The purchasing body for a region's public hospitals is tendering for a round, self-driving robot chassis for indoor delivery and visitor guiding. The hospitals fit their own modules on top and their own shell round the sides, so it is supplied without either. It works among people on hard floors, dry or damp-mopped, at 10 to 35 °C, and charges overnight. Hospital technicians must be able to change a worn drive wheel or the battery with hand tools.

Modules carry their own batteries. They use six M6 screws: two rows 185 mm apart fore and aft, each with three screws 137 mm apart. The shell uses pairs of M3 screws 11.5 mm apart, 126 and 223 mm above the floor, on four faces 221 mm from the centre and 54° off the line of travel, front and rear. The existing docks are 180 mm high, with an infrared beacon. They supply 29 V, 5 A to two level strips 123 and 145 mm above the floor.

The emergency stop follows ISO 13850, and a module may add a second one.

The maker is a medium-sized equipment builder with machining, forming, welding, moulding and assembly, and regular suppliers of castings, forgings, coatings, electronics and standard parts.

| Target | Value |
|---|---|
| Yearly volume | 300 |
| Module on the deck | 50 kg |
| Speed | 1 m/s |
| Ramp, fully loaded | 5% |
| Door sill with 1:4 edges | 8 mm |
| Stop from full speed, loaded, also down the ramp | within 0.5 m |
| Circle swept when turning on the spot | at most 550 mm |
| Deck height | at most 360 mm |
| Ground clearance | at least 15 mm |
| Mass without module | at most 35 kg |
| Unobstructed level view for navigation | at least 240° |
| Module cables through the deck | up to 12 mm thick |
| Upward knock on one drive wheel | 750 N |
| Blow on the stop button | 200 N |
| Work between charges | 6 h |

---

**What the floor asks of the tyres**

I allow 30 kg for the chassis, so the loaded robot weighs 80 kg, or 785 N. The 5% ramp takes 39 N, and rolling at 2% takes 16 N. Stopping from 1 m/s in 0.5 m takes 80 × 1² / (2 × 0.5) = 80 N, and 119 N down the ramp. That is the hardest case. With rubber gripping at 0.6, the driven tyres must carry at least 200 N between them.

**Turning inside 550 mm**

Two driven wheels on the middle line let a round body turn within itself. With the driven axle 120 mm behind the middle, a 460 mm body would sweep 2 × (230 + 120) = 700 mm. So the drive wheels sit at the sides, 374 mm apart, with two swivel casters in front and two behind. The casters are bought, 75 mm, rated at 60 kg each. They carry about 130 N each on average when loaded, and the front ones 154 N when driving forward.

**Keeping the middle wheels down**

With six rigid wheels, front casters on an 8 mm sill would lift the middle by 8 × 175.5 / 297 = 4.7 mm, as all casters trail by 27 mm, and the drive wheels would lose their grip. The casters therefore stay rigid and carry the module, while each drive wheel is sprung, with 10 mm of travel each way.

A 100 mm trailing arm would be simpler, but 5 N m of wheel torque would change the tyre load by 5 / 0.1 = 50 N, up or down with direction. An upright slide avoids that. Each aluminium carrier runs on two 16 mm hardened rods, 76 mm apart, in long ball bushings.

Two springs of 2.6 N/mm push each carrier down. They are almost free at full droop, so the carrier slips into its box by hand. A tyre then bears only 85 N at ride height, and the pair grips with 102 N, too little for the ramp stop. Threaded spring seats cure this: six turns of 1.5 mm add 47 N a side. The pair then bears 264 N and grips with 158 N. The empty robot keeps 30 N on its casters.

**A motor inside the wheel**

A gearmotor 60 mm across and 120 mm long, on the wheel's axis, would reach in under the base plate. Rising 10 mm with the wheel, its top would come to 70 + 30 + 10 = 110 mm, and the plate's underside is at 105 mm. The plates would have to go up, or be cut open below the battery. A direct-drive hub motor avoids this and needs no reducer. Its rated 5 N m at a 70 mm radius gives 71 N, or 143 N for the pair. The ramp stop needs 4.2 N m a wheel. Both drive wheels on a 1:4 sill edge need about 103 N, or 3.6 N m.

Stator and magnet ring are bought. The rim, cover and cap are turned aluminium, and the tyre is moulded rubber. A 750 N knock puts 390 N on the outer bearing and 360 N on the inner.

**Holding a wheel that overhangs**

The tyre's middle is 45.5 mm outside the carrier. The knock bends the hollow 15 mm axle with 34 N m, about 125 N/mm² at the flat, which C45 steel carries, as it yields above 300 N/mm². The tyre is 63 mm outside the rods, so they share 47 N m; even if each rod takes its half at one section, that is 59 N/mm².

The rods stand in a folded box of 3 mm S355 that hangs through the base plate. Left alone, the box would twist the plate. A 3 mm cross brace ties the two boxes together behind the battery. If it takes the whole couple, it is pressed with 750 × 82.5 / 48 = 1.3 kN.

**A slot for the scanner**

A scanner above the deck would be blocked by the module. I put it at the front, looking through a 29.5 mm slot under the deck. Columns at the deck's edge would be stronger, but the front ones would stand in the view. Instead, four 42 mm tubes stand beside and behind the middle, with one pillar 64.5 mm behind the scanner. The pillar is needed because the deck's centre lies ahead of all four tubes. About 275° stays clear. The tubes also take the module's cables, through 14 mm holes.

**Three levels of sheet**

The base plate is 4 mm S355, the middle plate 2.5 mm S235, and the deck 3 mm steel over 2 mm aluminium.

- Deck: a front corner screw carries 490 / 6 = 82 N, about 103 mm from a tube. On a strip 100 mm wide that is 56 N/mm².
- Middle plate: 250 N on the pillar, between posts 203 mm apart, gives 12.7 N m, or 122 N/mm² on 100 mm of metal.
- Base plate: a quarter of the weight, 196 N, acts 65 mm from a caster, giving 48 N/mm² on 100 mm.

At 300 a year, press tools would stand idle, so sheet is laser-cut and folded. Bends have an inside radius of one thickness. No thread is cut in sheet; clinched nuts, studs and standoffs carry the screws. Posts between the plates are folded channels and sawn 15 mm aluminium bar. Tubes, pillar, sleeves and spring seats are turned. The opal rim is a bent plastic strip on a steel hoop.

**Power, stop and wires**

The bought 25.6 V, 20 Ah pack holds 512 Wh. Electronics take about 22 W and steady driving about 32 W, which suggests nine hours. Computer, scanner, camera, contactor and switches are bought; the power, drive, relay and Hall boards are our own.

The 40 mm stop mushroom stands 40 mm out from the rear plate, past the deck. One of its contacts drops a self-holding relay and the other cuts the drive enable. Relays then short the motor windings, and only the start button restores driving. A module's own stop plugs into the power board, in series with this one. The mushroom's lower edge is 220 mm up, above the dock.

Someone pushed by the front can't reach that button. A second one, the same and wired in series with it, therefore faces forward, 86 mm to the right of the middle. It hangs from the middle plate on a bracket of 3 mm S235. Its mushroom stays 24 mm above the battery's cover, 8.5 mm below the scanner's slot and 79° off the camera's axis. A 200 N blow bends the bracket with 4.9 N m, or 65 N/mm², and the middle plate with 5.5 N m, or 105 N/mm² on 50 mm of metal.

Motor leads leave through the hollow axle and hang in a loop that absorbs the wheel's travel. Each motor has one screwed plug under the base plate.

**Building it and changing a wheel**

Each drive is built as a module: motor into carrier, carrier into box, rods in from below. Casters, switchgear, inner posts and the battery box go on the base plate, then the drives, brace and battery. Trays, boards and sensors follow, then the outer posts, the rear panel, the middle plate with the front stop button, and the deck.

A drive wheel comes off with its motor after four screws, reached through the box's floor, and the plug's ring. The battery slides out forwards behind a cover with four screws. The hospital's shell must leave both ways open, and let both stop buttons stand out.

**Against the brief**

- Volume, 300: met; no metal part we make needs a press tool.
- Module, 50 kg: met for strength, as the highest stress in the plates is 122 N/mm² and S235 yields at 235; the stability of a tall module is to be tested.
- Speed: not shown yet; 820°/s on a 70 mm radius is only just 1.0 m/s. The motor must turn a little faster, at low charge too, to make up for a flattened or worn tyre.
- Ramp: met for pull, 55 N against 143 N; the grip it needs, 55 / 264 = 0.21, is to be tested on a damp floor.
- Sill: to be tested on a damp floor. Travel and motor pull suffice for 1:4 edges, but with the front casters on the edge the tyres bear only 215 N and need a grip of (337 / 4 + 16) / 215 = 0.47. A floor that gives less calls for a grippier tyre.
- Stopping: not met down the ramp, where the robot creeps on until it has the brakes asked for below. The rest is to be tested: the ramp stop needs a grip of 119 / 264 = 0.45, and more for any way lost before braking starts, which a damp floor may not give, and braking by shorted windings fades at low speed.
- Swept circle: met, 503 mm, set by the front stop button.
- Deck height: met, 324 mm.
- Ground clearance: met, 19 mm under the rod ends.
- Mass: 30 kg by estimate; to be weighed.
- View: met, about 275°.
- Cables: met, 14 mm ways.
- Wheel knock: not met yet. Axle and rods hold, but the ball bushings are estimated to exceed their static moment rating and may dent slightly; they need a size rated for at least 47 / 2 = 24 N m each, which may mean thicker rods and a larger carrier. The cross brace is to be tested, as it is pressed beside its web, which also bends it.
- Stop button blow: to be tested; the stress averages about 77 N/mm² across the rear plate, but is higher beside the button. For the front button it is about 105 N/mm² in the middle plate.
- Six hours: to be tested with the new brakes, which the nine hours leave out; held open, the pair may draw at most 512 / 6 − 54 = 31 W.
- Overnight charge: met; 20 Ah at the dock's 5 A, less about 1 A for the electronics, takes about five hours.
- 10 to 35 °C and damp floors: to be tested, for the battery's capacity in the cold, the heat of motors and boards, and splashes from below.
- Module, shell and dock interfaces: met as given.
- ISO 13850: not met yet, as a stopped robot creeps on a slope; the rest is to be assessed.
- Wheel and battery service: to be tried with the shell on.

One weak spot I can't accept. There is no parking brake, so the robot creeps on a slope: each drive wheel needs a brake that springs close and current opens, good for at least the ramp stop's 4.2 N m and with a hand release to free anyone pinned, at some cost in room and charge. The model that follows still lacks these brakes, the stronger bushings and the slightly faster motor, and all three hold up its release.

I accept one other weak spot: at full load a square edge much above 3 mm will stop the front casters, but the brief asks only for sloped ones. The rest stays open. The casters stand only 160 mm apart across, so a tall module leans on the springs, and its height needs a limit from tests; the hospitals must first tell us how high their modules' centre of mass lies. Extra seat turns suit only a load that stays on; from about the eighth turn the springs lift an empty robot off its casters. Held at 5 N m without end, the motors would overheat, so the controller must limit how long that lasts; they have no temperature sensor, so the safe time must be measured before release.

design.py (build123d, millimetres) builds the pieces and their assembly, and ends with product, the parts list, where each made piece names the folder of its shop programs. Its other words: bodies: what moves as one, the first standing still; joins: how the copies of a body hold; joints: a tree, each at 0 in the pose drawn; stops: copies that meet at the end of a range; rolls: how it runs on the floor; springs: their two ends; cables: drawn only; order: each copy with the way it comes from, and how far; show: about six seconds of the product at work; along: threaded on before the wire is fixed; carries: the load of its use; yearly: how many are made in a year; spec: the ratings, loads, sizes and flows of such a product; drives: what moves each axis; tools: tool points with their payload. Part 1 of 3:

FILE: design.py
"""Round mobile robot chassis: two sprung hub motors, four casters, a lidar slot and a payload deck. It faces -x; its left wheel is on -y."""
import math

from build123d import *


# ---- Stock and holes
THIN, SHEET, PLATE = 1.5, 2, 3  # sheet thicknesses; every bend has an inside radius of one thickness
CLEAR = {3: 3.4, 4: 4.5, 5: 5.5, 6: 6.6}  # clearance holes
PITCH = {3: 0.5, 4: 0.7, 5: 0.8, 6: 1, 12: 1.75}
CLINCH_HOLE = {3: 4.2, 4: 5.4, 5: 6.4}  # seats of the self-clinching nuts
STUD_D, STUD_L = 6, 15  # flush-head studs in the base plate, for casters and suspension
STANDOFF_HOLE = {3: 4.2, 6: 8.7}  # seats of the self-clinching standoffs
BOARD_T, BOARD_HOLE = 1.6, 3.2
HUB_PRESS, RING_PRESS, GLUE_GAP = 0.04, 0.025, 0.06  # on the axle; off the seat of a bearing's turning ring (P7, tight up to 90 C); off the stator's seat
PIN_D, PIN_L, PIN_PRESS, PIN_NOTCH = 2, 6, 0.02, 2.4  # ISO 2338 dowels clock the deck tubes and the stators
LEAD_IN, BORE_LEAD, THREAD_LEAD = 0.5, 0.3, 1.3  # chamfers
EDGE_BREAK = 0.3  # on both faces of the four round plates, at their rims and open holes; it is cut but not drawn

# ---- The three levels
PLATE_D, DECK_D = 454, 460
BASE_Z, BASE_T, MIDDLE_T, POST_H, SLOT_H, RIM_H = 109, 4, 2.5, 157, 29.5, 21
UNDER_Z = BASE_Z - BASE_T
POST_TOP = BASE_Z + POST_H
MIDDLE_Z = POST_TOP + MIDDLE_T
DECK_UNDER_Z = MIDDLE_Z + SLOT_H
RIM_Z = DECK_UNDER_Z + SHEET
DECK_Z = RIM_Z + RIM_H + PLATE
REAR_X = 200  # the base plate's flat and the rear plate's outer face
ARCH_X, ARCH_Y, ARCH_R = 110, 208, 7  # the flare of the wheel arches
GROMMET_HOLE, GROMMET_BORE, GROMMET_D = 22, 19, 26
MOTOR_WAY, REAR_WAY = (44, 60), (150, 0)  # the motors' sockets and the grommet in the base plate
MOTOR_SOCKET_L, PLUG_D, PLUG_L, PLUG_NOSE = 12, 14, 30, (11, 10)  # a motor's plug passes through its carrier's bore
COUPLING_D, COUPLING_L, COUPLING_PLAY, COUPLING_FLUTES, FLUTE = 14.5, 16, 0.1, 24, 0.5  # so does the knurled coupling ring that is captive on it
COUPLING_THREAD, COUPLING_PITCH, COUPLING_THREAD_L = 14, 1, 7  # M14 x 1
PLUG_COLLAR_D, PLUG_COLLAR_T, SOCKET_MOUTH = 12.8, 2, 8  # the ring clamps the plug's collar to the floor of the socket's threaded mouth

# ---- Posts
POST_R, POST_ANGLE, POST_W, POST_DEPTH, POST_TAB, POST_SCREW = 221, 54, 26, 14, 21, 12
POST_ANGLES = [POST_ANGLE, 180 - POST_ANGLE, 180 + POST_ANGLE, -POST_ANGLE]
SHELL_PITCH, SHELL_ZS = 11.5, (17, 114)  # pairs of M3 clearance holes for the buyer's shell
TENON_W, TENON_H, TENON_X, TENON_PLAY = 5, 1.5, 9.5, 0.8  # clocks each post in both plates
BAR, BAR_XS, BAR_Y, BAR_THREAD, BAR_CROSS_THREAD = 15, (91.5, -87.5), 101.5, 12, 9

# ---- Deck
TUBE_D, TUBE_BORE, COLLAR_D, TUBE_FLOOR, TUBE_WAY, TUBE_PCD = 42, 36, 48, 6, 14, 28
TUBE_CLEAR = 4.8  # leaves the floor's screws the play of the tube's dowel
TUBES = [(x, s * y) for x, y in ((9, 122), (132, 101)) for s in (-1, 1)]
PAYLOAD_X, PAYLOAD_Y = 92.5, 137  # the payload face: six M6 on a 185 x 274 grid
PILLAR = (-PAYLOAD_X, 0)
PAYLOAD = [(x, y) for x in (-PAYLOAD_X, PAYLOAD_X) for y in (-PAYLOAD_Y, 0, PAYLOAD_Y)]
PILLAR_SPIGOT, PILLAR_BORE, PILLAR_WEB = 20, 12, 6
RIM_TAPE, RIM_SEAM, RIM_LUGS, RIM_LUG_W = 0.1, 0.6, 6, 10  # the seam lies at the rear
HOOP_R = DECK_D / 2 - SHEET - RIM_TAPE

# ---- Suspension
BOX_L, BOX_H, BOX_DEPTH, BOX_Z, BOX_Y = 154, 147, 56, 32, 94  # BOX_Y: the outside of its back wall
BOX_GAP, BOX_SEAM = 0.8, 0.5  # round the box in its arch, and at its open corners
SIDE_FOOT_W, BACK_FOOT_W, FOOT_L, FOOT_SCREW, WINDOW_TOP = 16, 24, 22, 13, 96.5  # four feet, lanced out of the walls
SIDE_FOOT_Y, BACK_FOOT_X = 34, 45
AXLE_SLOT_W, AXLE_SLOT_H = 16, 36
TIE_X, TIE_ZS, WALL_HOLE, WALL_HOLE_Z = 24, (94.5, 118.5), 22, 114
BRACE_X, BRACE_FLANGE, BRACE_SCREW_X, BRACE_ZS, BRACE_EDGE = 30, 24, 45, (141, 165), 8  # the cross brace between the two boxes
ROD_X, ROD_Y, ROD_D, ROD_PLAY, ROD_THREAD, ROD_HOLE = 38, 30, 16, 0.03, 12, 12.5  # ROD_Y: from the back wall; ROD_PLAY: in the floor's reamed hole
ROD_ABOVE, ROD_BELOW = 16, 13  # the threaded ends, beyond the box
RELIEF_D, RELIEF_W, ROD_FLAT = 9.4, 3.15, 5  # the flat keys the rod in the box's roof
NUT_AF, NUT_H = 22, 10
FLOOR_Z, ROOF_Z = BOX_Z + PLATE, BOX_Z + BOX_H - PLATE  # the box's inside
TRAVEL = 10  # each way from ride height
BUFFER_D, BUFFER_BORE, BUFFER_H, BUFFER_Z = 34, 25, 12, FLOOR_Z + TRAVEL  # the downward stop is stretched over the bushing's lower end
BUSH_D, BUSH_L, BUSH_SPAN, BUSH_GROOVE, BUSH_GROOVE_D, BUSH_PLAY = 26, 68, 49.8, 1.3, 24.9, 0.04  # LME16LUU ball bushing; its span is over both grooves
BUSH_Z = BUFFER_Z + BUFFER_H - (BUSH_L - BUSH_SPAN) / 2
CLIP_D, CLIP_T, CLIP_GAP, SHIM_D, SHIM_T = 31, 1.2, 3, 37, 1  # DIN 471 circlip and DIN 988 shim for 26
CARRIER_L, CARRIER_W, CARRIER_H, CARRIER_R = 110, 35, BUSH_SPAN - 2 * BUSH_GROOVE, 5  # it fills the room between the circlips
CARRIER_Z = BUSH_Z + (BUSH_L - CARRIER_H) / 2
CARRIER_TOP = CARRIER_Z + CARRIER_H
# The spring seats screw down their sleeves: six turns for service, and one more for each 4 kg that stays on the deck. A tyre bears 85 N as drawn and 195 N at the end
SEAT_D, SEAT_T, SEAT_PILOT, SEAT_L, SEAT_LEAD, SEAT_THREAD, SEAT_PITCH, SEAT_TURNS = 34, 5, 26.5, 10, 1.5, 22, 1.5, 14
SPRING_D, SPRING_WIRE, SPRING_COILS, SPRING_FREE = 32, 2.6, 7, 74  # 2.6 N/mm; with the wheel hanging it is all but free, and slips into the box
SPRING_Z = CARRIER_TOP + CLIP_T + SHIM_T
SPRING_L = ROOF_Z - SEAT_T - SPRING_Z
CLAMP_L, CLAMP_T, CLAMP_GAP, CLAMP_X, CLAMP_Y, CLAMP_THREAD, CLAMP_ACCESS = 39, 10, 1, 13, 9, 13, 11  # its screws come out through the box's floor
BUMP_D, BUMP_BORE, BUMP_H = 25, 17, 6  # the upward stop lies inside the spring, on the end of the sleeve
BUMP_Z = BUSH_Z + BUSH_L + TRAVEL
SLEEVE_L, SLEEVE_LIP, SLEEVE_BORE, SLEEVE_RELIEF = ROOF_Z - BUMP_Z - BUMP_H, 3, 16.25, 19.7

# ---- Hub motor; z runs outward along the axle from the middle of the tyre
WHEEL_D, TYRE_W, TYRE_R, TRACK = 140, 36, 7, 374
AXLE_Z = WHEEL_D / 2
RIM_D, CONE_D, CONE_Z = 124, 84, 31
RIM_BORE, RIM_STEP, RIM_Z0, RIM_Z1, SEAL_CHAMFER, SEAL_CORD = 104, 102, -15, 14, 1.65, 1.2  # the magnet ring stops on the step
SPIGOT_L, SPIGOT_GAP, SPIGOT_PLAY, CAVITY_D, CAP_FLOOR, COVER_FLOOR, COVER_EYE = 3.2, 0.3, 0.1, 98, 19.5, -22, 24  # the gap keeps the lids off the magnet ring
COVER_PCD, COVER_SCREWS, COVER_SEAT_Z, COVER_SEAT_D, CAP_THREAD = 112.5, 6, -17, 6, 5  # the screws stand between the rim's seal gland and the thin edge of the cap's cone
INNER_BEARING, OUTER_BEARING = (17, 30, 7, 21.2), (12, 28, 8, 17.1)  # 6903 and 6001: bore, outside, width, inner ring
AXLE_D, AXLE_PLAY, AXLE_FLAT, AXLE_END, AXLE_COLLAR, AXLE_BORE = 15, 0.03, 6.5, -81, 20, 8.5
END_PLAY = 0.2  # between the bearings, so that no scatter of the turned lengths loads them
KEY_W, KEY_L, KEY_SEAT, KEY_WAY = 5, 12, 3, 2.3  # DIN 6885 A 5 x 5 x 12
AXLE_SHOULDER = BOX_Y + ROD_Y + CARRIER_W / 2 - TRACK / 2
LEAD_SLOT_W, LEAD_SLOT_L, LEAD_SLOT_Z, LINER_T, LINER_L = 8, 16, -13.3, 0.5, 7  # where the leads leave the axle; sleeving lines both mouths
BOOT_D, BOOT_BORE, BOOT_L, BOOT_GRIP = 11, 6.4, 15, 6  # the leads' bend relief in the axle's mouth
HUB_D, HUB_BORE, HUB_CUP, HUB_LIP, HUB_Z0, HUB_WEB, HUB_Z1, HUB_THREAD = 56, 17, 38, 60, -9.5, -1.5, 12.5, 8
STACK_Z0, STACK_Z1 = RIM_Z0 + SPIGOT_L + SPIGOT_GAP, RIM_Z1 - SPIGOT_L - SPIGOT_GAP
HUB_PIN_Z, HUB_PIN_OUT = 6, 1.5
STATOR_D, SLOTS, TOOTH_W, SLOT_R0, SLOT_R1, SLOT_MOUTH, COIL_W, END_TURN = 93, 24, 4.5, 33, 44.5, 2, 8.2, 4.5
POLES, MAGNET_T, MAGNET_GAP, AIR_GAP = 20, 1.8, 3.5, 0.5  # sintered magnets, spaced in a steel ring that carries their flux
CODE_D, CODE_BORE, CODE_T, CODE_RECESS, CODE_PLAY = 78, 64, 2.2, 1, 0.1  # a recess in the cover centres the code ring
CODE_PAIRS, CODE_PITCH = 56, 4  # pole pairs, and their length under the AS5304B encoder: 40 lines each
LATCH, LATCH_R, LATCH_SLOTS, LATCH_LEG, LATCH_PITCH, LATCH_HOLE = (1.5, 4, 3), 45.6, 4, 0.4, 1.27, 0.75  # TO-92S Hall latches, in every fourth slot's mouth: 120 electrical degrees apart
HALL_R0, HALL_R1, HALL_ARC, HALL_Z, HALL_SCREW_R, HALL_SCREW_ANGLE, HALL_SOCKET_R = 18, 47.5, 140, -16.5, 23.5, 55, 23

# ---- Casters; each fork trails along its own x
CASTER_X, CASTER_Y, CASTER_ANGLE, TRAIL = 148.5, 80, 35, 27
CASTER_D, CASTER_W, CASTER_CROWN, CASTER_DISH, CASTER_AXLE = 75, 32, 14, 54, 8
CASTER_PLATE, CASTER_HOLES = (62, 76), (47, 60)
FORK_Z, FORK_R, FORK_W, FORK_T, FORK_EYE, FORK_SKIRT, FORK_NECK, RACE_D, KINGPIN = 90, 27, 42, 2.5, 10, 70, 8, 48, 10
CASTERS = [((-CASTER_X, CASTER_Y), 180 - CASTER_ANGLE), ((-CASTER_X, -CASTER_Y), 180 + CASTER_ANGLE), ((CASTER_X, -CASTER_Y), -CASTER_ANGLE), ((CASTER_X, CASTER_Y), CASTER_ANGLE)]

# ---- Battery box
CASE_X0, CASE_X1, CASE_W, CASE_H = -180.5, 28.5, 186, 87
CASE_Z = BASE_Z + CASE_H
CASE_FOOT, CASE_LIP = 16, 12  # flanges at the bottom and at the front
CASE_SCREWS = [(x, s * 84) for x in (-104, 8) for s in (-1, 1)]
LEAD_WINDOW = (72, 28)
COVER_W = 190
COVER_HOLES = [(s * 86.5, z) for z in (10, 78) for s in (-1, 1)]
BATTERY, BATTERY_SOCKET_Y, BATTERY_SOCKET_Z, BATTERY_SOCKET_L = (203, 154, 78), 20, 11, 8
BATTERY_PLUG, SOCKET_BLOCK, SOCKET_X, SOCKET_EARS = (18, 9), (19, 26, 22), 38.5, 78  # the pack plugs itself in as it slides home
POCKET_PLAY, PLUG_LEAD = 1.5, 1  # the lead-ins on plug and pocket catch the pack 2.7 off its middle
PACK_VOLTS = 25.6  # eight LiFePO4 cells
PAD, PAD_Y = (60, 30, 6), 56  # soft polyurethane foam (20 kPa); two on the cover, squeezed by a quarter, keep the pack plugged in
STRIP, STRIP_X, FOAM_R = (60, 12, 6), -45, 3  # two of the same foam under the roof, faced with PET slip film and squeezed by 0.5
RUNNER, RUNNER_Y = (196, 16, 2), 66  # the pack slides in on two of them
RAIL_W, RAIL_T, RAIL_PLAY, RAIL_MOUTH, RAIL_FLARE, RAIL_NOTCH = 12, 5, 0.5, 25, 4.5, 9  # the side rails lie on the box's feet, notched round its nuts

# ---- Front sensors
LIDAR_X, LIDAR_D, LIDAR_HOLE, LIDAR_Z, LIDAR_BASE, LIDAR_H, LIDAR_SCREWS, LIDAR_SOCKET = -157, 76, 85, 258, 14, 41, 40, 18
FACE_X, FACE_W, FACE_Z0, FACE_Z1 = -202, 90, 198, 234  # the camera bracket's front
CHEEK_STRIP, CHEEK_Z, CHEEK_LEG, CHEEK_END, CHEEK_TOP, CHEEK_SLANT, CHEEK_FOOT = 8, 228, -150, -136.5, 264.5, 18, 15
CHEEK_SCREWS = [((CHEEK_LEG + CHEEK_END) / 2, s * (FACE_W / 2 + 9)) for s in (-1, 1)]
SHELF_W, SHELF_Z0, SHELF_X1, SHELF_FOOT, SHELF_WINDOW, SHELF_WINDOW_Z = 62, 218, -120, 14, (36, 14), 210
SHELF_SCREWS = [(SHELF_X1 + 8.5, s * 24) for s in (-1, 1)]
FACE_SCREWS = [(s * 20, 227) for s in (-1, 1)]
CAMERA, CAMERA_Z, CAMERA_X, CAMERA_SCREW_Y, CAMERA_BOSS = (90, 20, 7), 210, -219, 37, 3
CAMERA_EYES = [(-15, 9), (28, 9), (40, 6)]  # place across and diameter
CAMERA_RECESSES, CAMERA_WINDOW, CAMERA_FLEX, CAMERA_HEADS = [(-24, 28), (27, 30)], (12.5, 11), (-42, 6), (-3, 14)  # place across and width
IMU, IMU_X, IMU_SCREW_Y, IMU_EAR = (26, 92, 8), -165, 41, 2

# ---- Trays and boards
TRAY_W, WING_X, WING_Y, TAB_H, TAB_SCREW = 180, 108, 114, 20, 12
UPPER_TRAY, LOWER_TRAY, LOWER_TRAY_Z = (-27, 150), (56, 163), 144
TRAY_SCREWS = [(0, s * 60) for s in (-1, 1)]  # the upper tray on the battery box
COMPUTER, COMPUTER_X, COMPUTER_HOLES, COMPUTER_LIFT = (177, 180), 61.5, (163, 166), 10
SOCKET_H = 6
FRONT_SOCKETS = {"lidar": 12, "camera": 0, "imu": -12}  # under the computer's edges
REAR_SOCKETS = {"supply": 8, "serial": 30, "speaker": -17, "radio": -28, "pack": -58}
DRIVE_BOARD, DRIVE_X, DRIVE_LIFT = (100, 170), 108, 12
DRIVE_HOLES = [(x, y) for x in (-44, 44) for y in (-78, -19, 19, 78)]
DRIVE_SOCKETS = {"power": (-41, 0), "left phases": (-43, -60), "right phases": (-43, 60), "left sensors": (-44, -35), "right sensors": (-44, 35), "resistor": (-34, 21),
                 "logic": (44, 0), "serial": (44, 36), "relays": (44, 54), "left dock": (44, -48), "right dock": (44, -35)}
WAY_PITCH, POWER_PITCH, VH_PITCH, VH_H = 5.08, 9.52, 3.96, 11  # screw terminals for 2.5 and for 4 mm2, and JST VH sockets
RELAY_BOARD, RELAY_X, RELAY_LIFT = (54, 140), 151, 14  # on the base plate, under the lower tray
RELAY_HOLES = [(x, s * y) for x, y in ((-22, 28), (23, 64)) for s in (-1, 1)]
RELAY_SOCKETS = {"left phases": (-20.5, -60), "left motor": (-20.5, -42), "right motor": (-20.5, 42), "right phases": (-20.5, 60),
                 "pack": (-20.5, -15), "dock": (20.5, 12), "contactor": (-22, 0), "relays": (22.5, 54)}
POWER_BOARD, POWER_Z, POWER_HOLES, REAR_LIFT = (52, 64), 192, (44, 56), 6
POWER_SOCKETS = {"supply": (-8, -26), "logic": (8, -26), "stop": (-8, -17), "extension": (8, -17), "computer": (-8, -9), "start": (8, -9)}
GUARD_GAP = 3  # a clear guard covers the power board's solder side
RADIO, RADIO_Y, RADIO_Z, RADIO_HOLES = (64, 28), -27, 243, 56

# ---- Rear plate and what it carries; places are (y, z), but (x, y) for the start button, the contactor and the resistor, which sit on the level plates
REAR_W, REAR_FLANGE, REAR_SCREW, REAR_SCREW_Y = 164, 21, 12, 60
MID_WINDOW, WINDOW_Z, SIDE_WINDOW, SIDE_WINDOW_SLANT, TOP_WINDOW, TOP_WINDOW_AT = (34, 60), 189, (33, 52), 11, (41, 28), (-27, 240)
STOP_AT, FUSE_AT, LOGIC_FUSE_AT, SWITCH_AT, START_AT = (28, 240), (69, 243), (69, 168), (67, 205), (165, -112)
STOP_D, STOP_BEZEL, STOP_NECK, STOP_OUT = 40, 8, 26, 40  # the mushroom stands out past the deck's edge, where a palm or a foot finds it
FRONT_STOP_X, FRONT_STOP_AT = -190, (86, 240)  # the second stop, beside the camera and above the battery's way
STOP_BRACKET, STOP_BRACKET_SCREW_Y = (30, 50, 44), 17  # flange, width and drop below the middle plate
PANEL_PLAY, BUTTON_D, SWITCH_D, EYE_D = 0.5, 16, 22, 12  # threads of the panel parts
BLOCK, BLOCK_Z, BLOCK_SCREW_Y = (128, 40, 8), 134, 50
CONTACT, CONTACT_PITCH, CONTACT_SCREW_Y, CONTACT_WASHER = (124, 10, 6), 22, 30, (4.3, 9, 1)
CONTACT_CLEAR, INSULATOR_D, INSULATOR_T, INSULATOR_NECK = 8.2, 14, 4, 8  # shoulder bushes keep screws and ring terminals off the steel
TERMINAL_T, TERMINAL_L, BARREL_D, BARREL_L = 0.8, 18, 4.5, 9  # DIN 46237 ring terminal M4
CONTACTOR, CONTACTOR_AT, CONTACTOR_EARS = (40, 30, 26), (86, -70), 50
RESISTOR, RESISTOR_AT, RESISTOR_EARS = (40, 28, 14), (86, 70), 50  # takes the braking energy that the pack can't
SPEAKER_X, SPEAKER_D, SPEAKER_H, SPEAKER_EARS = 75, 60, 13, 80
DOCK_X, DOCK_W, DOCK_H, DOCK_FOOT, DOCK_SCREW = 186, 75, 33, 19, (12, 28)
DOCK_WINDOW, DOCK_EYE_Y, DOCK_EYE_Z, DOCK_RING, DOCK_BAR = (44, 25), 15, 88, 19, 2

SIDES = (-1, 1)
CUT = Mode.SUBTRACT
ON = (Align.CENTER, Align.CENTER, Align.MIN)
UNDER = (Align.CENTER, Align.CENTER, Align.MAX)


def polar(radius, angle):
    return radius * math.cos(math.radians(angle)), radius * math.sin(math.radians(angle))


def grid(size, middle=(0, 0)):
    return [(middle[0] + i * size[0] / 2, middle[1] + j * size[1] / 2) for i in SIDES for j in SIDES]


def strip(plane, points, t):
    """The section of sheet t thick with square bends; the metal lies to the left of the line through the points."""
    line = [Vector(p) for p in points]
    ways = [(b - a).normalized() for a, b in zip(line, line[1:])]
    lefts = [Vector(-w.Y, w.X) for w in ways]
    other = [p + shift * t for p, shift in zip(line, [lefts[0], *(a + b for a, b in zip(lefts, lefts[1:])), lefts[-1]])]
    with BuildSketch(plane) as section:
        Polygon(*line, *other[::-1], align=None)
        for k in range(1, len(line) - 1):
            outer, inner = (line[k], other[k]) if ways[k - 1].cross(ways[k]).Z > 0 else (other[k], line[k])
            fillet(section.vertices().sort_by_distance(outer)[0], 2 * t)
            fillet(section.vertices().sort_by_distance(inner)[0], t)
    return section.sketch


def circles(plane, *groups):
    """A sketch of holes; each group is a diameter and its places."""
    with BuildSketch(plane) as holes:
        for d, places in groups:
            with Locations(*places):
                Circle(d / 2)
    return holes.sketch


def chamfered(profile):
    """A turned outline as (diameter, z); a third number chamfers that corner."""
    points = []
    for k, (d, z, *size) in enumerate(profile):
        for near in (profile[k - 1], profile[(k + 1) % len(profile)]) if size else ():
            way = Vector((near[0] - d) / 2, near[1] - z).normalized() * size[0]
            points.append((d + 2 * way.X, z + way.Y))
        points += [] if size else [(d, z)]
    return points


def half_section(profile):
    with BuildSketch(Plane.XZ) as section:
        with BuildLine():
            Polyline(*[(d / 2, z) for d, z in chamfered(profile)], close=True)
        make_face()
    return section.sketch


# ---- Places of the fastenings; no thread is cut in sheet
POST_HOLES = [polar(POST_R - POST_SCREW, a) for a in POST_ANGLES]
TENONS = [Rot(0, 0, a) * Pos(POST_R - TENON_X, POST_W / 2 - SHEET / 2) for a in POST_ANGLES]
BARS = [(x, s * BAR_Y) for x in BAR_XS for s in SIDES]
REAR_HOLES = [(REAR_X - REAR_SCREW, s * REAR_SCREW_Y) for s in SIDES]
FRONT_STOP_HOLES = [(FRONT_STOP_X + REAR_SCREW, FRONT_STOP_AT[0] + s * STOP_BRACKET_SCREW_Y) for s in SIDES]
CASTER_STUDS = [p for at, _ in CASTERS for p in grid(CASTER_HOLES, at)]
BOX_FEET = [p for s in SIDES for p in ((s * (BOX_L / 2 + FOOT_SCREW), -SIDE_FOOT_Y), (s * BACK_FOOT_X, FOOT_SCREW))]
BOX_STUDS = [(x, s * (BOX_Y - y)) for s in SIDES for x, y in BOX_FEET]
MOTOR_SOCKETS = [(MOTOR_WAY[0], s * MOTOR_WAY[1]) for s in SIDES]
RESISTOR_SCREWS = [(RESISTOR_AT[0] + s * RESISTOR_EARS / 2, RESISTOR_AT[1]) for s in SIDES]
RELAY_STANDOFFS = [(RELAY_X + x, y) for x, y in RELAY_HOLES]
CONTACTOR_SCREWS = [(CONTACTOR_AT[0] + s * CONTACTOR_EARS / 2, CONTACTOR_AT[1]) for s in SIDES]
SOCKET_SCREWS = [(SOCKET_X, s * SOCKET_EARS / 2) for s in SIDES]
SPEAKER_SCREWS = [(SPEAKER_X, s * SPEAKER_EARS / 2) for s in SIDES]
DOCK_SCREWS = [(DOCK_X - DOCK_SCREW[0], s * DOCK_SCREW[1]) for s in SIDES]
IMU_SCREWS = [(IMU_X, s * IMU_SCREW_Y) for s in SIDES]
CASE_TOP_HOLES = IMU_SCREWS + CHEEK_SCREWS + SHELF_SCREWS + TRAY_SCREWS
TUBE_HOLES = [polar(TUBE_PCD / 2, a) for a in (0, 120, 240)]
TUBE_SCREWS = [(x + u, y + v) for x, y in TUBES for u, v in TUBE_HOLES]
LUG_ANGLES = [(k + 0.5) * 360 / RIM_LUGS for k in range(RIM_LUGS)]
RODS = [(s * ROD_X, -ROD_Y) for s in SIDES]
BRACE_NUTS = [(s * BRACE_SCREW_X, z - BOX_Z) for s in SIDES for z in BRACE_ZS]  # on both sides, so that a drive fits left or right
CLAMP_SCREWS = grid((2 * CLAMP_X, 2 * CLAMP_Y))
COVER_CIRCLE = [polar(COVER_PCD / 2, k * 360 / COVER_SCREWS) for k in range(COVER_SCREWS)]
HALL_HOLES = [polar(HALL_SCREW_R, 90 + s * HALL_SCREW_ANGLE) for s in SIDES]
HUB_HOLES = [(x, -y) for x, y in HALL_HOLES]
LATCH_ANGLES = [90 + k * LATCH_SLOTS * 360 / SLOTS for k in (-1, 0, 1)]  # on the Hall board, which lies face down
TAB_ZS = [z + SHEET - TAB_SCREW for z in (LOWER_TRAY_Z, CASE_Z)]
COMPUTER_STANDOFFS = grid(COMPUTER_HOLES, (COMPUTER_X, 0))
DRIVE_STANDOFFS = [(DRIVE_X + x, y) for x, y in DRIVE_HOLES]
POWER_STANDOFFS, RADIO_STANDOFFS = grid(POWER_HOLES, (0, POWER_Z)), [(RADIO_Y + s * RADIO_HOLES / 2, RADIO_Z) for s in SIDES]
REAR_STANDOFFS = POWER_STANDOFFS + RADIO_STANDOFFS
BLOCK_SCREWS = [(s * BLOCK_SCREW_Y, BLOCK_Z) for s in SIDES]
CONTACT_SCREWS = grid((2 * CONTACT_SCREW_Y, CONTACT_PITCH), (0, BLOCK_Z))
CAMERA_SCREWS = [(s * CAMERA_SCREW_Y, CAMERA_Z) for s in SIDES]
DOCK_EYES = [(s * DOCK_EYE_Y, DOCK_EYE_Z) for s in SIDES]


# ---- Frame
def make_base_plate():
    with BuildPart() as plate:
        with BuildSketch() as outline:
            Circle(PLATE_D / 2)
            with Locations((REAR_X, 0)):
                Rectangle(PLATE_D, PLATE_D, align=(Align.MIN, Align.CENTER), mode=CUT)
            arch = [(BOX_L / 2 + BOX_GAP, BOX_Y - BOX_GAP), (BOX_L / 2 + BOX_GAP, BOX_Y + BOX_DEPTH), (ARCH_X, ARCH_Y), (ARCH_X, PLATE_D)]
            for turn in (0, 180):
                Polygon(*arch, *[(-x, y) for x, y in arch[::-1]], align=None, rotation=turn, mode=CUT)
            fillet([v for v in outline.vertices() if abs(abs(v.Y) - arch[0][1]) < 0.01 and abs(v.X) < ARCH_X], 2 * PLATE)
            fillet([v for v in outline.vertices() if abs(math.hypot(v.X, v.Y) - PLATE_D / 2) < 0.01 and v.X > -REAR_X], ARCH_R)
            with Locations(*TENONS):
                Rectangle(TENON_W + TENON_PLAY, SHEET + TENON_PLAY, mode=CUT)
        extrude(amount=BASE_T)
        clear = [(CLEAR[5], POST_HOLES + REAR_HOLES), (CLEAR[6], BARS), (CLEAR[4], CASE_SCREWS), (GROMMET_HOLE, [REAR_WAY]), (BUTTON_D + PANEL_PLAY, MOTOR_SOCKETS)]
        seats = [(STUD_D, CASTER_STUDS + BOX_STUDS), (CLINCH_HOLE[4], CONTACTOR_SCREWS + RESISTOR_SCREWS + SOCKET_SCREWS + SPEAKER_SCREWS + DOCK_SCREWS), (STANDOFF_HOLE[3], RELAY_STANDOFFS)]
        extrude(circles(Plane.XY, *clear, *seats), amount=BASE_T, mode=CUT)
    return plate.part


def make_middle_plate():
    with BuildPart() as plate:
        with BuildSketch():
            Circle(PLATE_D / 2)
            with Locations(*TENONS):
                Rectangle(TENON_W + TENON_PLAY, SHEET + TENON_PLAY, mode=CUT)
        extrude(amount=MIDDLE_T)
        openings = [(LIDAR_HOLE, [(LIDAR_X, 0)]), (TUBE_WAY, TUBES), (PILLAR_SPIGOT + PANEL_PLAY, [PILLAR]), (BUTTON_D + PANEL_PLAY, [START_AT])]
        extrude(circles(Plane.XY, *openings, (CLEAR[5], POST_HOLES + REAR_HOLES + FRONT_STOP_HOLES), (CLEAR[6], BARS), (CLINCH_HOLE[4], TUBE_SCREWS)), amount=MIDDLE_T, mode=CUT)
    return plate.part


def make_outer_post():
    """A channel, open toward the robot's middle, with a tab at each end."""
    half, bend = POST_W / 2, 2 * SHEET
    with BuildPart() as post:
        extrude(strip(Plane.XY.offset(bend), [(-POST_DEPTH, -half), (0, -half), (0, half), (-POST_DEPTH, half)], SHEET), amount=POST_H - 2 * bend)
        extrude(strip(Plane.XZ, [(-POST_TAB, 0), (0, 0), (0, POST_H), (-POST_TAB, POST_H)], SHEET), amount=half - bend, both=True)
        with Locations(*[(-(POST_DEPTH + bend) / 2, s * (half - SHEET / 2), POST_H / 2) for s in SIDES]):
            Box(POST_DEPTH - bend, SHEET, POST_H)
        with Locations((-TENON_X, half - SHEET / 2, POST_H / 2)):
            Box(TENON_W, SHEET, POST_H + 2 * TENON_H)
        extrude(circles(Plane.XY, (CLINCH_HOLE[5], [(-POST_SCREW, 0)])), amount=POST_H, mode=CUT)
        extrude(circles(Plane.YZ, (CLEAR[3], [(s * SHELL_PITCH / 2, z) for s in SIDES for z in SHELL_ZS])), amount=-SHEET, mode=CUT)
    return post.part


def make_inner_post():
    with BuildPart() as post:
        Box(BAR, BAR, POST_H, align=ON)
        extrude(circles(Plane.XY, (6, [(0, 0)])), amount=BAR_THREAD, mode=CUT)
        extrude(circles(Plane.XY.offset(POST_H), (6, [(0, 0)])), amount=-BAR_THREAD, mode=CUT)
        extrude(circles(Plane.YZ.offset(BAR / 2), (4, [(0, z - BASE_Z) for z in TAB_ZS])), amount=-BAR_CROSS_THREAD, mode=CUT)  # for the trays
    return post.part


def make_stop_bracket():
    """Hangs the front stop from the middle plate; its origin lies on the floor, under the outer face"""
    flange, width, drop = STOP_BRACKET
    with BuildPart() as bracket:
        extrude(strip(Plane.XZ, [(flange, POST_TOP), (0, POST_TOP), (0, POST_TOP - drop)], PLATE), amount=width / 2, both=True)
        extrude(circles(Plane.XY.offset(POST_TOP), (CLINCH_HOLE[5], [(REAR_SCREW, s * STOP_BRACKET_SCREW_Y) for s in SIDES])), amount=-PLATE, mode=CUT)
        extrude(circles(Plane.YZ, (SWITCH_D + PANEL_PLAY, [(0, FRONT_STOP_AT[1])])), amount=PLATE, mode=CUT)
    return bracket.part


def make_rear_plate():
    """Its origin lies on the floor, under the outer face."""
    with BuildPart() as plate:
        extrude(strip(Plane.XZ, [(-REAR_FLANGE, BASE_Z), (0, BASE_Z), (0, POST_TOP), (-REAR_FLANGE, POST_TOP)], SHEET), amount=REAR_W / 2, both=True)
        with BuildSketch(Plane.YZ):
            with Locations((0, WINDOW_Z)):
                RectangleRounded(*MID_WINDOW, PLATE)
                (near, far), high = SIDE_WINDOW, MID_WINDOW[1] / 2
                window = [(far, -high), (far, high), (near + SIDE_WINDOW_SLANT, high), (near, high - SIDE_WINDOW_SLANT), (near, SIDE_WINDOW_SLANT - high), (near + SIDE_WINDOW_SLANT, -high)]
                for turn in (0, 180):
                    Polygon(*window, align=None, rotation=turn)
            with Locations(TOP_WINDOW_AT):
                RectangleRounded(*TOP_WINDOW, SHEET)
        extrude(amount=-SHEET, mode=CUT)
        panel = [(EYE_D + PANEL_PLAY, [LOGIC_FUSE_AT]), (BUTTON_D + PANEL_PLAY, [FUSE_AT]), (SWITCH_D + PANEL_PLAY, [STOP_AT, SWITCH_AT])]
        extrude(circles(Plane.YZ, *panel, (STANDOFF_HOLE[3], REAR_STANDOFFS), (CLEAR[4], BLOCK_SCREWS), (CONTACT_CLEAR, CONTACT_SCREWS)), amount=-SHEET, mode=CUT)
        extrude(circles(Plane.XY, (CLINCH_HOLE[5], [(x - REAR_X, y) for x, y in REAR_HOLES])), amount=POST_TOP, mode=CUT)
    return plate.part


# ---- Deck
TUBE_H, TUBE_PIN_Z = SLOT_H + SHEET + RIM_H, SLOT_H + SHEET - PIN_NOTCH / 2
TUBE_PROFILE = [(TUBE_WAY, 0, LEAD_IN), (TUBE_D, 0, LEAD_IN), (TUBE_D, TUBE_H - RIM_H), (COLLAR_D, TUBE_H - RIM_H, LEAD_IN), (COLLAR_D, TUBE_H, LEAD_IN),
                (TUBE_BORE, TUBE_H, LEAD_IN), (TUBE_BORE, TUBE_FLOOR), (TUBE_WAY, TUBE_FLOOR)]
PILLAR_PROFILE = [(PILLAR_BORE, -MIDDLE_T), (PILLAR_SPIGOT, -MIDDLE_T, LEAD_IN), (PILLAR_SPIGOT, 0), (TUBE_D, 0, LEAD_IN), (TUBE_D, SLOT_H, LEAD_IN),
                  (CLEAR[6], SLOT_H), (CLEAR[6], SLOT_H - PILLAR_WEB), (PILLAR_BORE, SLOT_H - PILLAR_WEB)]


def make_deck_plate():
    with BuildPart() as plate:
        Cylinder(DECK_D / 2, PLATE, align=ON)
        extrude(circles(Plane.XY, (TUBE_BORE, TUBES), (STANDOFF_HOLE[6], PAYLOAD)), amount=PLATE, mode=CUT)
    return plate.part


def make_deck_underplate():
    with BuildPart() as plate:
        with BuildSketch():
            Circle(DECK_D / 2)
            with PolarLocations(HOOP_R - THIN / 2, RIM_LUGS, LUG_ANGLES[0]):
                Rectangle(SHEET, RIM_LUG_W + 1, mode=CUT)
            with Locations(*TUBES):  # for the tubes' dowels
                Rectangle(PIN_NOTCH, TUBE_BORE / 2 + PIN_L + PANEL_PLAY, align=(Align.CENTER, Align.MIN), mode=CUT)
        extrude(amount=SHEET)
        extrude(circles(Plane.XY, (TUBE_D + PANEL_PLAY, TUBES), (LIDAR_HOLE, [(LIDAR_X, 0)]), (CLEAR[6], PAYLOAD)), amount=SHEET, mode=CUT)
    return plate.part


def make_deck_rim():
    """An opal band, taped round the hoop."""
    with BuildPart() as rim:
        Cylinder(DECK_D / 2, RIM_H, align=ON)
        Cylinder(DECK_D / 2 - SHEET, RIM_H, align=ON, mode=CUT)
        with Locations((DECK_D / 2, 0)):
            Box(4 * SHEET, RIM_SEAM, RIM_H, align=ON, mode=CUT)
    return rim.part


def make_rim_hoop():
    """Backs the rim and keeps the deck's two plates apart at their edge; its lugs stand in the underplate"""
    with BuildPart() as hoop:
        Cylinder(HOOP_R, RIM_H, align=ON)
        for angle in LUG_ANGLES:
            arc = math.degrees(RIM_LUG_W / HOOP_R)
            revolve(half_section([(2 * HOOP_R - 2 * THIN, -THIN), (2 * HOOP_R, -THIN), (2 * HOOP_R, 0), (2 * HOOP_R - 2 * THIN, 0)]).rotate(Axis.Z, angle - arc / 2), revolution_arc=arc)
        Cylinder(HOOP_R - THIN, RIM_H, align=ON, mode=CUT)
        with Locations((HOOP_R, 0)):
            Box(4 * THIN, RIM_SEAM, RIM_H, align=ON, mode=CUT)
    return hoop.part


def make_deck_tube():
    """Its collar is shut in between the deck's plates; the payload's cables pass through it."""
    with BuildPart() as tube:
        revolve(half_section(TUBE_PROFILE))
        extrude(circles(Plane.XY, (TUBE_CLEAR, TUBE_HOLES)), amount=TUBE_FLOOR, mode=CUT)
        extrude(circles(Plane.XZ, (PIN_D - PIN_PRESS, [(0, TUBE_PIN_Z)])), amount=-TUBE_D / 2, mode=CUT)
    return tube.part


def make_front_pillar():
    with BuildPart() as pillar:
        revolve(half_section(PILLAR_PROFILE))
    return pillar.part


# ---- Suspension
ROD_L, ROD_TIP, ROD_PILOT = BOX_H - PLATE - SLEEVE_LIP, BOX_H + ROD_ABOVE, BOX_H - 1  # from the lower shoulder
ROD_PROFILE = [(0, -ROD_BELOW), (ROD_THREAD, -ROD_BELOW, THREAD_LEAD), (ROD_THREAD, -RELIEF_W), (RELIEF_D, -RELIEF_W), (RELIEF_D, 0), (ROD_D, 0, LEAD_IN), (ROD_D, ROD_L, LEAD_IN),
               (ROD_THREAD, ROD_L), (ROD_THREAD, ROD_PILOT), (RELIEF_D, ROD_PILOT), (RELIEF_D, ROD_PILOT + RELIEF_W), (ROD_THREAD, ROD_PILOT + RELIEF_W), (ROD_THREAD, ROD_TIP, THREAD_LEAD), (0, ROD_TIP)]
SEAT_END = SEAT_L + SEAT_TURNS * SEAT_PITCH  # the sleeve's shoulder, from the roof
SEAT_PROFILE = [(SEAT_THREAD, 0), (SEAT_D, 0, SEAT_LEAD), (SEAT_D, SEAT_T), (SEAT_PILOT, SEAT_T), (SEAT_PILOT, SEAT_L, LEAD_IN), (SEAT_THREAD, SEAT_L)]
SLEEVE_PROFILE = [(ROD_HOLE, 0), (SEAT_THREAD, 0, THREAD_LEAD), (SEAT_THREAD, SEAT_END - RELIEF_W), (SLEEVE_RELIEF, SEAT_END - RELIEF_W), (SLEEVE_RELIEF, SEAT_END), (BUMP_D, SEAT_END),
                  (BUMP_D, SLEEVE_L), (SLEEVE_BORE, SLEEVE_L, LEAD_IN), (SLEEVE_BORE, SLEEVE_LIP), (ROD_HOLE, SLEEVE_LIP)]
FOOT_Z = UNDER_Z - BOX_Z
CLAMP_Z, CLAMP_SLOT = AXLE_Z - AXLE_FLAT, CLAMP_L + 1


def make_suspension_box():
    """A tray on edge, open toward -y. Its origin is the middle of the back wall's lower outside edge."""
    half, bend = BOX_L / 2, 2 * PLATE
    with BuildPart() as box:
        extrude(strip(Plane.XY.offset(bend), [(half, -BOX_DEPTH), (half, 0), (-half, 0), (-half, -BOX_DEPTH)], PLATE), amount=BOX_H - 2 * bend)
        extrude(strip(Plane.YZ, [(-BOX_DEPTH, 0), (0, 0), (0, BOX_H), (-BOX_DEPTH, BOX_H)], PLATE), amount=half - bend, both=True)
        with Locations(*[(0, -(BOX_DEPTH + bend) / 2, z) for z in (PLATE / 2, BOX_H - PLATE / 2)]):
            Box(BOX_L, BOX_DEPTH - bend, PLATE)
        with Locations(*[(s * (half - PLATE / 2), -(BOX_DEPTH + bend) / 2, BOX_H / 2) for s in SIDES]):
            Box(PLATE, BOX_DEPTH - bend, BOX_H - 2 * (PLATE + BOX_SEAM))
        walls = [Plane((s * half, -SIDE_FOOT_Y, 0), (s, 0, 0), (0, -s, 0)) for s in SIDES] + [Plane((s * BACK_FOOT_X, 0, 0), (0, 1, 0), (1, 0, 0)) for s in SIDES]
        for wall, width in zip(walls, 2 * [SIDE_FOOT_W] + 2 * [BACK_FOOT_W]):  # x points out of the wall, y up
            with BuildSketch(wall):
                with Locations((-PLATE, FOOT_Z - bend)):
                    Rectangle(PLATE, WINDOW_TOP - FOOT_Z + bend, align=Align.MIN)
            extrude(amount=width / 2 + PLATE, both=True, mode=CUT)
            extrude(strip(wall, [(0, FOOT_Z - 2 * bend), (0, FOOT_Z - PLATE), (FOOT_L, FOOT_Z - PLATE)], PLATE), amount=width / 2, both=True)
        extrude(circles(Plane.XY.offset(FOOT_Z), (CLEAR[6], BOX_FEET)), amount=-PLATE, mode=CUT)
        with BuildSketch(Plane.XY.offset(BOX_H - PLATE)):
            with Locations(*RODS):
                Circle(ROD_HOLE / 2)
            with Locations((0, ROD_FLAT + 0.25 - ROD_Y)):
                Rectangle(BOX_L, ROD_D, align=(Align.CENTER, Align.MIN), mode=CUT)
        extrude(amount=PLATE, mode=CUT)
        extrude(circles(Plane.XY, (ROD_D + ROD_PLAY, RODS), (CLAMP_ACCESS, [(x, y - ROD_Y) for x, y in CLAMP_SCREWS])), amount=PLATE, mode=CUT)
        extrude(circles(Plane.XZ, (WALL_HOLE, [(0, WALL_HOLE_Z - BOX_Z)]), (CLINCH_HOLE[5], BRACE_NUTS), (CLEAR[3], [(s * TIE_X, z) for s in SIDES for z in TIE_ZS])), amount=PLATE, mode=CUT)
        with BuildSketch(Plane.XZ):
            with Locations((0, AXLE_Z - BOX_Z)):
                SlotOverall(AXLE_SLOT_H, AXLE_SLOT_W, rotation=90)
        extrude(amount=PLATE, mode=CUT)
    return box.part


def make_cross_brace():
    """Keeps the boxes upright against the wheels' overhang, which would else twist the base plate; its origin lies on the floor, under the web"""
    low, high = BRACE_ZS[0] - BRACE_EDGE, BRACE_ZS[1] + BRACE_EDGE
    with BuildPart() as brace:
        extrude(strip(Plane.XY.offset(low), [(BRACE_FLANGE, BOX_Y), (0, BOX_Y), (0, -BOX_Y), (BRACE_FLANGE, -BOX_Y)], PLATE), amount=high - low)
        extrude(circles(Plane.XZ, (CLEAR[5], [(BRACE_SCREW_X - BRACE_X, z) for z in BRACE_ZS])), amount=BOX_Y, both=True, mode=CUT)
    return brace.part


def make_guide_rod():
    """Cut from hard-chromed linear shafting 16 g6. It goes in and comes out from below."""
    with BuildPart() as rod:
        revolve(half_section(ROD_PROFILE))
        with Locations((0, ROD_FLAT, ROD_L)):
            Box(ROD_D, ROD_D, ROD_TIP - ROD_L, align=(Align.CENTER, Align.MIN, Align.MIN), mode=CUT)
    return rod.part


def make_seat_sleeve():
    """Its lip is clamped between the rod's shoulder and the roof, to which it takes the bump; z points down"""
    with BuildPart() as sleeve:
        revolve(half_section(SLEEVE_PROFILE))
    return sleeve.part


def make_spring_seat():
    """A knurled nut, turned by hand over the wheel; the spring's load locks its fine thread. z points down."""
    with BuildPart() as seat:
        revolve(half_section(SEAT_PROFILE))
    return seat.part


def make_spring():
    with BuildPart() as spring:
        Cylinder(SPRING_D / 2, SPRING_L, align=ON)
        Hole(SPRING_D / 2 - SPRING_WIRE)
    return spring.part


def make_carrier():
    """The axle lies in the cross bore, and its flat stands out of the slot's floor for the clamp to bear on."""
    floor = CLAMP_Z + CLAMP_GAP - CARRIER_Z
    with BuildPart() as carrier:
        Box(CARRIER_L, CARRIER_W, CARRIER_H, align=ON)
        fillet(carrier.edges().filter_by(Axis.Z).group_by(Axis.Y)[0], CARRIER_R)
        extrude(circles(Plane.XY, (BUSH_D, [(x, 0) for x, _ in RODS])), amount=CARRIER_H, mode=CUT)
        chamfer([edge for wire in carrier.faces().sort_by(Axis.Z)[-1].inner_wires() for edge in wire.edges()], BORE_LEAD)
        extrude(circles(Plane.XZ, (AXLE_D, [(0, AXLE_Z - CARRIER_Z)])), amount=CARRIER_W, both=True, mode=CUT)
        chamfer(carrier.edges().filter_by(GeomType.CIRCLE).group_by(Axis.Y)[0], BORE_LEAD)
        Box(CLAMP_SLOT, CARRIER_W, floor, align=ON, mode=CUT)
        extrude(circles(Plane.XY.offset(floor), (6, CLAMP_SCREWS)), amount=CLAMP_THREAD, mode=CUT)
    return carrier.part


def make_axle_clamp():
    with BuildPart() as clamp:
        with BuildSketch():
            Rectangle(CLAMP_L, CARRIER_W)
            with Locations(*CLAMP_SCREWS):
                Circle(CLEAR[6] / 2, mode=CUT)
        extrude(amount=CLAMP_T)
    return clamp.part


# ---- Hub motor
AXLE_TIP, TIP_SHOULDER = CAP_FLOOR + OUTER_BEARING[2], CAP_FLOOR - END_PLAY
KEY_Z, KEY_FLOOR = (HUB_WEB + HUB_Z1) / 2, HUB_BORE / 2 - KEY_SEAT
AXLE_PROFILE = [(0, AXLE_END), (AXLE_D - AXLE_PLAY, AXLE_END, LEAD_IN), (AXLE_D - AXLE_PLAY, AXLE_SHOULDER), (INNER_BEARING[0], AXLE_SHOULDER, BORE_LEAD), (INNER_BEARING[0], COVER_FLOOR),
                (AXLE_COLLAR, COVER_FLOOR), (AXLE_COLLAR, HUB_WEB), (HUB_BORE + HUB_PRESS, HUB_WEB), (HUB_BORE + HUB_PRESS, HUB_Z1, LEAD_IN), (AXLE_D, HUB_Z1), (AXLE_D, TIP_SHOULDER),
                (OUTER_BEARING[0], TIP_SHOULDER), (OUTER_BEARING[0], AXLE_TIP, LEAD_IN), (0, AXLE_TIP)]
HUB_PROFILE = [(HUB_CUP, HUB_Z0, LEAD_IN), (HUB_D - GLUE_GAP, HUB_Z0, LEAD_IN), (HUB_D - GLUE_GAP, STACK_Z1), (HUB_LIP, STACK_Z1), (HUB_LIP, HUB_Z1, LEAD_IN),
               (HUB_BORE, HUB_Z1), (HUB_BORE, HUB_WEB, LEAD_IN), (HUB_CUP, HUB_WEB)]

RIM_PROFILE = [(RIM_BORE, RIM_Z0, SEAL_CHAMFER), (RIM_D, RIM_Z0, LEAD_IN), (RIM_D, RIM_Z1, LEAD_IN), (RIM_STEP, RIM_Z1, SEAL_CHAMFER), (RIM_STEP, STACK_Z1), (RIM_BORE, STACK_Z1)]
LID_D, CAP_SPIGOT, COVER_SPIGOT, CAP_Z, COVER_Z = RIM_D - 0.2, RIM_STEP - SPIGOT_PLAY, RIM_BORE - SPIGOT_PLAY, RIM_Z1 - SPIGOT_L, RIM_Z0 + SPIGOT_L
CAP_SEAT, COVER_SEAT = OUTER_BEARING[1] - RING_PRESS, INNER_BEARING[1] - RING_PRESS
CAP_PROFILE = [(0, CONE_Z), (CONE_D, CONE_Z), (LID_D, TYRE_W / 2), (LID_D, RIM_Z1), (CAP_SPIGOT, RIM_Z1), (CAP_SPIGOT, CAP_Z, BORE_LEAD), (CAVITY_D, CAP_Z), (CAVITY_D, CAP_FLOOR),
               (CAP_SEAT, CAP_FLOOR, LEAD_IN), (CAP_SEAT, AXLE_TIP), (COVER_EYE, AXLE_TIP), (COVER_EYE, AXLE_TIP + 1), (0, AXLE_TIP + 1)]
COVER_LIP, CODE_SEAT, CODE_LAND = COVER_FLOOR - INNER_BEARING[2], CODE_D + CODE_PLAY, COVER_FLOOR + CODE_RECESS
COVER_PROFILE = [(COVER_EYE, -CONE_Z), (CONE_D, -CONE_Z), (LID_D, -TYRE_W / 2), (LID_D, RIM_Z0), (COVER_SPIGOT, RIM_Z0), (COVER_SPIGOT, COVER_Z, BORE_LEAD), (CAVITY_D, COVER_Z),
                 (CAVITY_D, CODE_LAND), (CODE_SEAT, CODE_LAND), (CODE_SEAT, COVER_FLOOR), (COVER_SEAT, COVER_FLOOR, LEAD_IN), (COVER_SEAT, COVER_LIP), (COVER_EYE, COVER_LIP)]
STACK = STACK_Z1 - STACK_Z0


def make_motor_axle():
    """Stands still; the motor's leads run through it"""
    with BuildPart() as axle:
        revolve(half_section(AXLE_PROFILE))
        extrude(circles(Plane.XY.offset(AXLE_END), (AXLE_BORE, [(0, 0)])), amount=LEAD_SLOT_Z + LEAD_SLOT_L / 2 - AXLE_END, mode=CUT)
        with Locations((0, -AXLE_FLAT, AXLE_END)):
            Box(AXLE_D, AXLE_D, AXLE_SHOULDER - AXLE_END, align=(Align.CENTER, Align.MAX, Align.MIN), mode=CUT)
        with BuildSketch(Plane.XZ):
            with Locations((0, LEAD_SLOT_Z)):
                SlotOverall(LEAD_SLOT_L, LEAD_SLOT_W, rotation=90)
        extrude(amount=AXLE_COLLAR, both=True, mode=CUT)
        with BuildSketch(Plane.XZ.offset(KEY_FLOOR)):
            with Locations((0, KEY_Z)):
                SlotOverall(KEY_L, KEY_W, rotation=90)
        extrude(amount=KEY_W, mode=CUT)
    return axle.part


def make_key():
    with BuildPart() as key:
        with BuildSketch():
            SlotOverall(KEY_L, KEY_W, rotation=90)
        extrude(amount=KEY_W)
    return key.part


def make_stator_hub():
    with BuildPart() as hub:
        revolve(half_section(HUB_PROFILE))
        extrude(circles(Plane.XY.offset(HUB_Z0), (3, HUB_HOLES)), amount=HUB_THREAD, mode=CUT)
        extrude(circles(Plane.XZ.offset(-HUB_D / 2), (PIN_D - PIN_PRESS, [(0, HUB_PIN_Z)])), amount=PIN_L, mode=CUT)
        with Locations((0, 0, HUB_WEB)):
            Box(KEY_W, HUB_BORE / 2 + KEY_WAY, HUB_Z1 - HUB_WEB, align=(Align.CENTER, Align.MAX, Align.MIN), mode=CUT)
    return hub.part


def make_wheel_rim():
    """The magnet ring is bonded inside, against the step, and the tyre outside; each chamfer of the bore is the gland of an O-ring."""
    with BuildPart() as rim:
        revolve(half_section(RIM_PROFILE))
        extrude(circles(Plane.XY, (CLEAR[3], COVER_CIRCLE)), amount=TYRE_W, both=True, mode=CUT)
    return rim.part


def make_wheel_cap():
    with BuildPart() as cap:
        revolve(half_section(CAP_PROFILE))
        extrude(circles(Plane.XY.offset(RIM_Z1), (3, COVER_CIRCLE)), amount=CAP_THREAD, mode=CUT)
    return cap.part


def make_motor_cover():
    with BuildPart() as cover:
        revolve(half_section(COVER_PROFILE))
        extrude(circles(Plane.XY, (CLEAR[3], COVER_CIRCLE)), amount=-CONE_Z, mode=CUT)
        extrude(circles(Plane.XY.offset(COVER_SEAT_Z), (COVER_SEAT_D, COVER_CIRCLE)), amount=-CONE_Z, mode=CUT)
    return cover.part


def make_tyre():
    with BuildPart() as tyre:
        Cylinder(WHEEL_D / 2, TYRE_W)
        fillet(tyre.edges().filter_by(GeomType.CIRCLE), TYRE_R)
        Hole((RIM_D + 0.1) / 2)
    return tyre.part


def make_stator():
    """A dowel clocks it on the hub, and three widened slot mouths take the Hall latches."""
    with BuildPart() as core:
        with BuildSketch():
            Circle(STATOR_D / 2)
            Circle(SLOT_R1, mode=CUT)
            with PolarLocations(SLOT_R1, SLOTS):
                Rectangle(STATOR_D - 2 * SLOT_R1 + 2, SLOT_MOUTH, mode=CUT)
            with Locations(*[Rot(0, 0, -angle) * Pos(LATCH_R - LATCH[0] / 2, 0) for angle in LATCH_ANGLES]):
                Rectangle(2 * LATCH[0], LATCH[1] + 0.1, align=(Align.MIN, Align.CENTER), mode=CUT)
            with PolarLocations((SLOT_R0 + SLOT_R1) / 2, SLOTS, 180 / SLOTS):
                Rectangle(SLOT_R1 - SLOT_R0 + 1, TOOTH_W)
            Circle(SLOT_R0)
            Circle(HUB_D / 2, mode=CUT)
            Rectangle(PIN_D + 0.1, HUB_D / 2 + HUB_PIN_OUT + 0.2, align=(Align.CENTER, Align.MIN), mode=CUT)
        extrude(amount=STACK)
    return core.part


def make_winding():
    """A coil on every tooth, and the ring of their interconnections."""
    with BuildPart() as winding:
        with BuildSketch(*[Plane.YZ.rotated((0, 0, (k + 0.5) * 360 / SLOTS)).offset(SLOT_R0 + 0.2) for k in range(SLOTS)]):
            with Locations((0, STACK / 2)):
                RectangleRounded(COIL_W, STACK + 2 * END_TURN, COIL_W / 2 - 0.5)
                Rectangle(TOOTH_W + 0.1, STACK + 0.1, mode=CUT)
        extrude(amount=SLOT_R1 - SLOT_R0 - 0.6)
        revolve(half_section([(2 * SLOT_R0 - 3, -0.5), (2 * SLOT_R0 + 2, -0.5), (2 * SLOT_R0 + 2, -2.5), (2 * SLOT_R0 - 3, -2.5)]))
    return winding.part


def make_magnet_ring():
    bore = STATOR_D / 2 + AIR_GAP
    with BuildPart() as ring:
        with BuildSketch():
            Circle((RIM_BORE - 0.05) / 2)
            Circle(bore, mode=CUT)
            with PolarLocations(bore, POLES):
                Rectangle(2 * MAGNET_T, MAGNET_GAP, mode=CUT)
        extrude(amount=STACK)
    return ring.part


def make_hall_board():
    with BuildPart() as board:
        revolve(half_section([(2 * HALL_R0, 0), (2 * HALL_R1, 0), (2 * HALL_R1, BOARD_T), (2 * HALL_R0, BOARD_T)]).rotate(Axis.Z, 90 - HALL_ARC / 2), revolution_arc=HALL_ARC)
        legs = [Rot(0, 0, angle) * Pos(LATCH_R, k * LATCH_PITCH) for angle in LATCH_ANGLES for k in (-1, 0, 1)]
        extrude(circles(Plane.XY, (BOARD_HOLE, HALL_HOLES), (LATCH_HOLE, legs)), amount=BOARD_T, mode=CUT)
    return board.part


def make_hall_latch():
    """Its face looks along x, at the magnets; its legs reach through the Hall board."""
    with BuildPart() as latch:
        Box(*LATCH, align=ON)
        with GridLocations(0, LATCH_PITCH, 1, 3):
            Box(LATCH_LEG, LATCH_LEG, STACK_Z0 - HALL_Z + BOARD_T + 0.5, align=UNDER)
    return latch.part


def make_slot_liner():
    """A short length of sleeving, as it lies in the axle's slot."""
    with BuildPart() as liner:
        with BuildSketch():
            SlotOverall(LEAD_SLOT_L, LEAD_SLOT_W, rotation=90)
            SlotOverall(LEAD_SLOT_L - 2 * LINER_T, LEAD_SLOT_W - 2 * LINER_T, rotation=90, mode=CUT)
        extrude(amount=LINER_L)
    return liner.part


def make_lead_boot():
    """Sealed in with silicone once the leads are through; z points into the axle."""
    with BuildPart() as boot:
        revolve(half_section([(BOOT_BORE, -BOOT_L), (AXLE_BORE, -BOOT_L), (BOOT_D, 0), (AXLE_BORE, 0), (AXLE_BORE, BOOT_GRIP, LEAD_IN), (BOOT_BORE, BOOT_GRIP)]))
    return boot.part


# ---- Casters; their origin lies on the floor, under the swivel
def make_caster_plate():
    with BuildPart() as plate:
        with BuildSketch(Plane.XY.offset(UNDER_Z)):
            RectangleRounded(*CASTER_PLATE, 6)
            with Locations(*grid(CASTER_HOLES)):
                Circle(CLEAR[6] / 2, mode=CUT)
        extrude(amount=-PLATE)
        crown = FORK_Z - FORK_T - 0.05
        revolve(half_section([(0, UNDER_Z - PLATE), (RACE_D, UNDER_Z - PLATE), (RACE_D, FORK_Z + 0.05, 1), (KINGPIN, FORK_Z + 0.05), (KINGPIN, crown), (RACE_D / 2, crown), (RACE_D / 2, crown - 3, 1), (0, crown - 3)]))
    return plate.part


def fork_plan(inset):
    """Round the swivel, then two straight legs."""
    with BuildSketch() as plan:
        Circle(FORK_R - inset)
        Rectangle(TRAIL + FORK_EYE + FORK_T + inset, FORK_W - 2 * inset, align=(Align.MIN, Align.CENTER))
        fillet(plan.vertices().filter_by_position(Axis.X, 1, FORK_R), FORK_NECK + inset)
    return plan.sketch


def make_caster_fork():
    axle = (TRAIL, CASTER_D / 2)
    with BuildPart() as fork:
        extrude(fork_plan(0), amount=FORK_Z)
        fillet(fork.faces().sort_by(Axis.Z)[-1].edges().filter_by(lambda e: e.center().X < TRAIL + FORK_EYE), FORK_T)
        extrude(fork_plan(FORK_T), amount=FORK_Z - FORK_T, mode=CUT)
        with BuildSketch(Plane.XZ):
            toe = polar(FORK_EYE, 225)
            Polygon((-FORK_R, FORK_Z), (-FORK_R, FORK_SKIRT), (axle[0] + toe[0], axle[1] + toe[1]), (TRAIL + FORK_EYE, axle[1]), (TRAIL + FORK_EYE, FORK_Z), align=None)
            with Locations(axle):
                Circle(FORK_EYE)
        extrude(amount=FORK_R, both=True, mode=Mode.INTERSECT)
        Hole(KINGPIN / 2 + 0.05)
        extrude(circles(Plane.XZ, (CASTER_AXLE, [axle])), amount=FORK_W / 2, both=True)
        for s in SIDES:  # the heads of the axle bolt
            extrude(circles(Plane.XZ.offset(s * FORK_W / 2), (CASTER_AXLE + 4, [axle])), amount=s * 6, taper=10)
    return fork.part
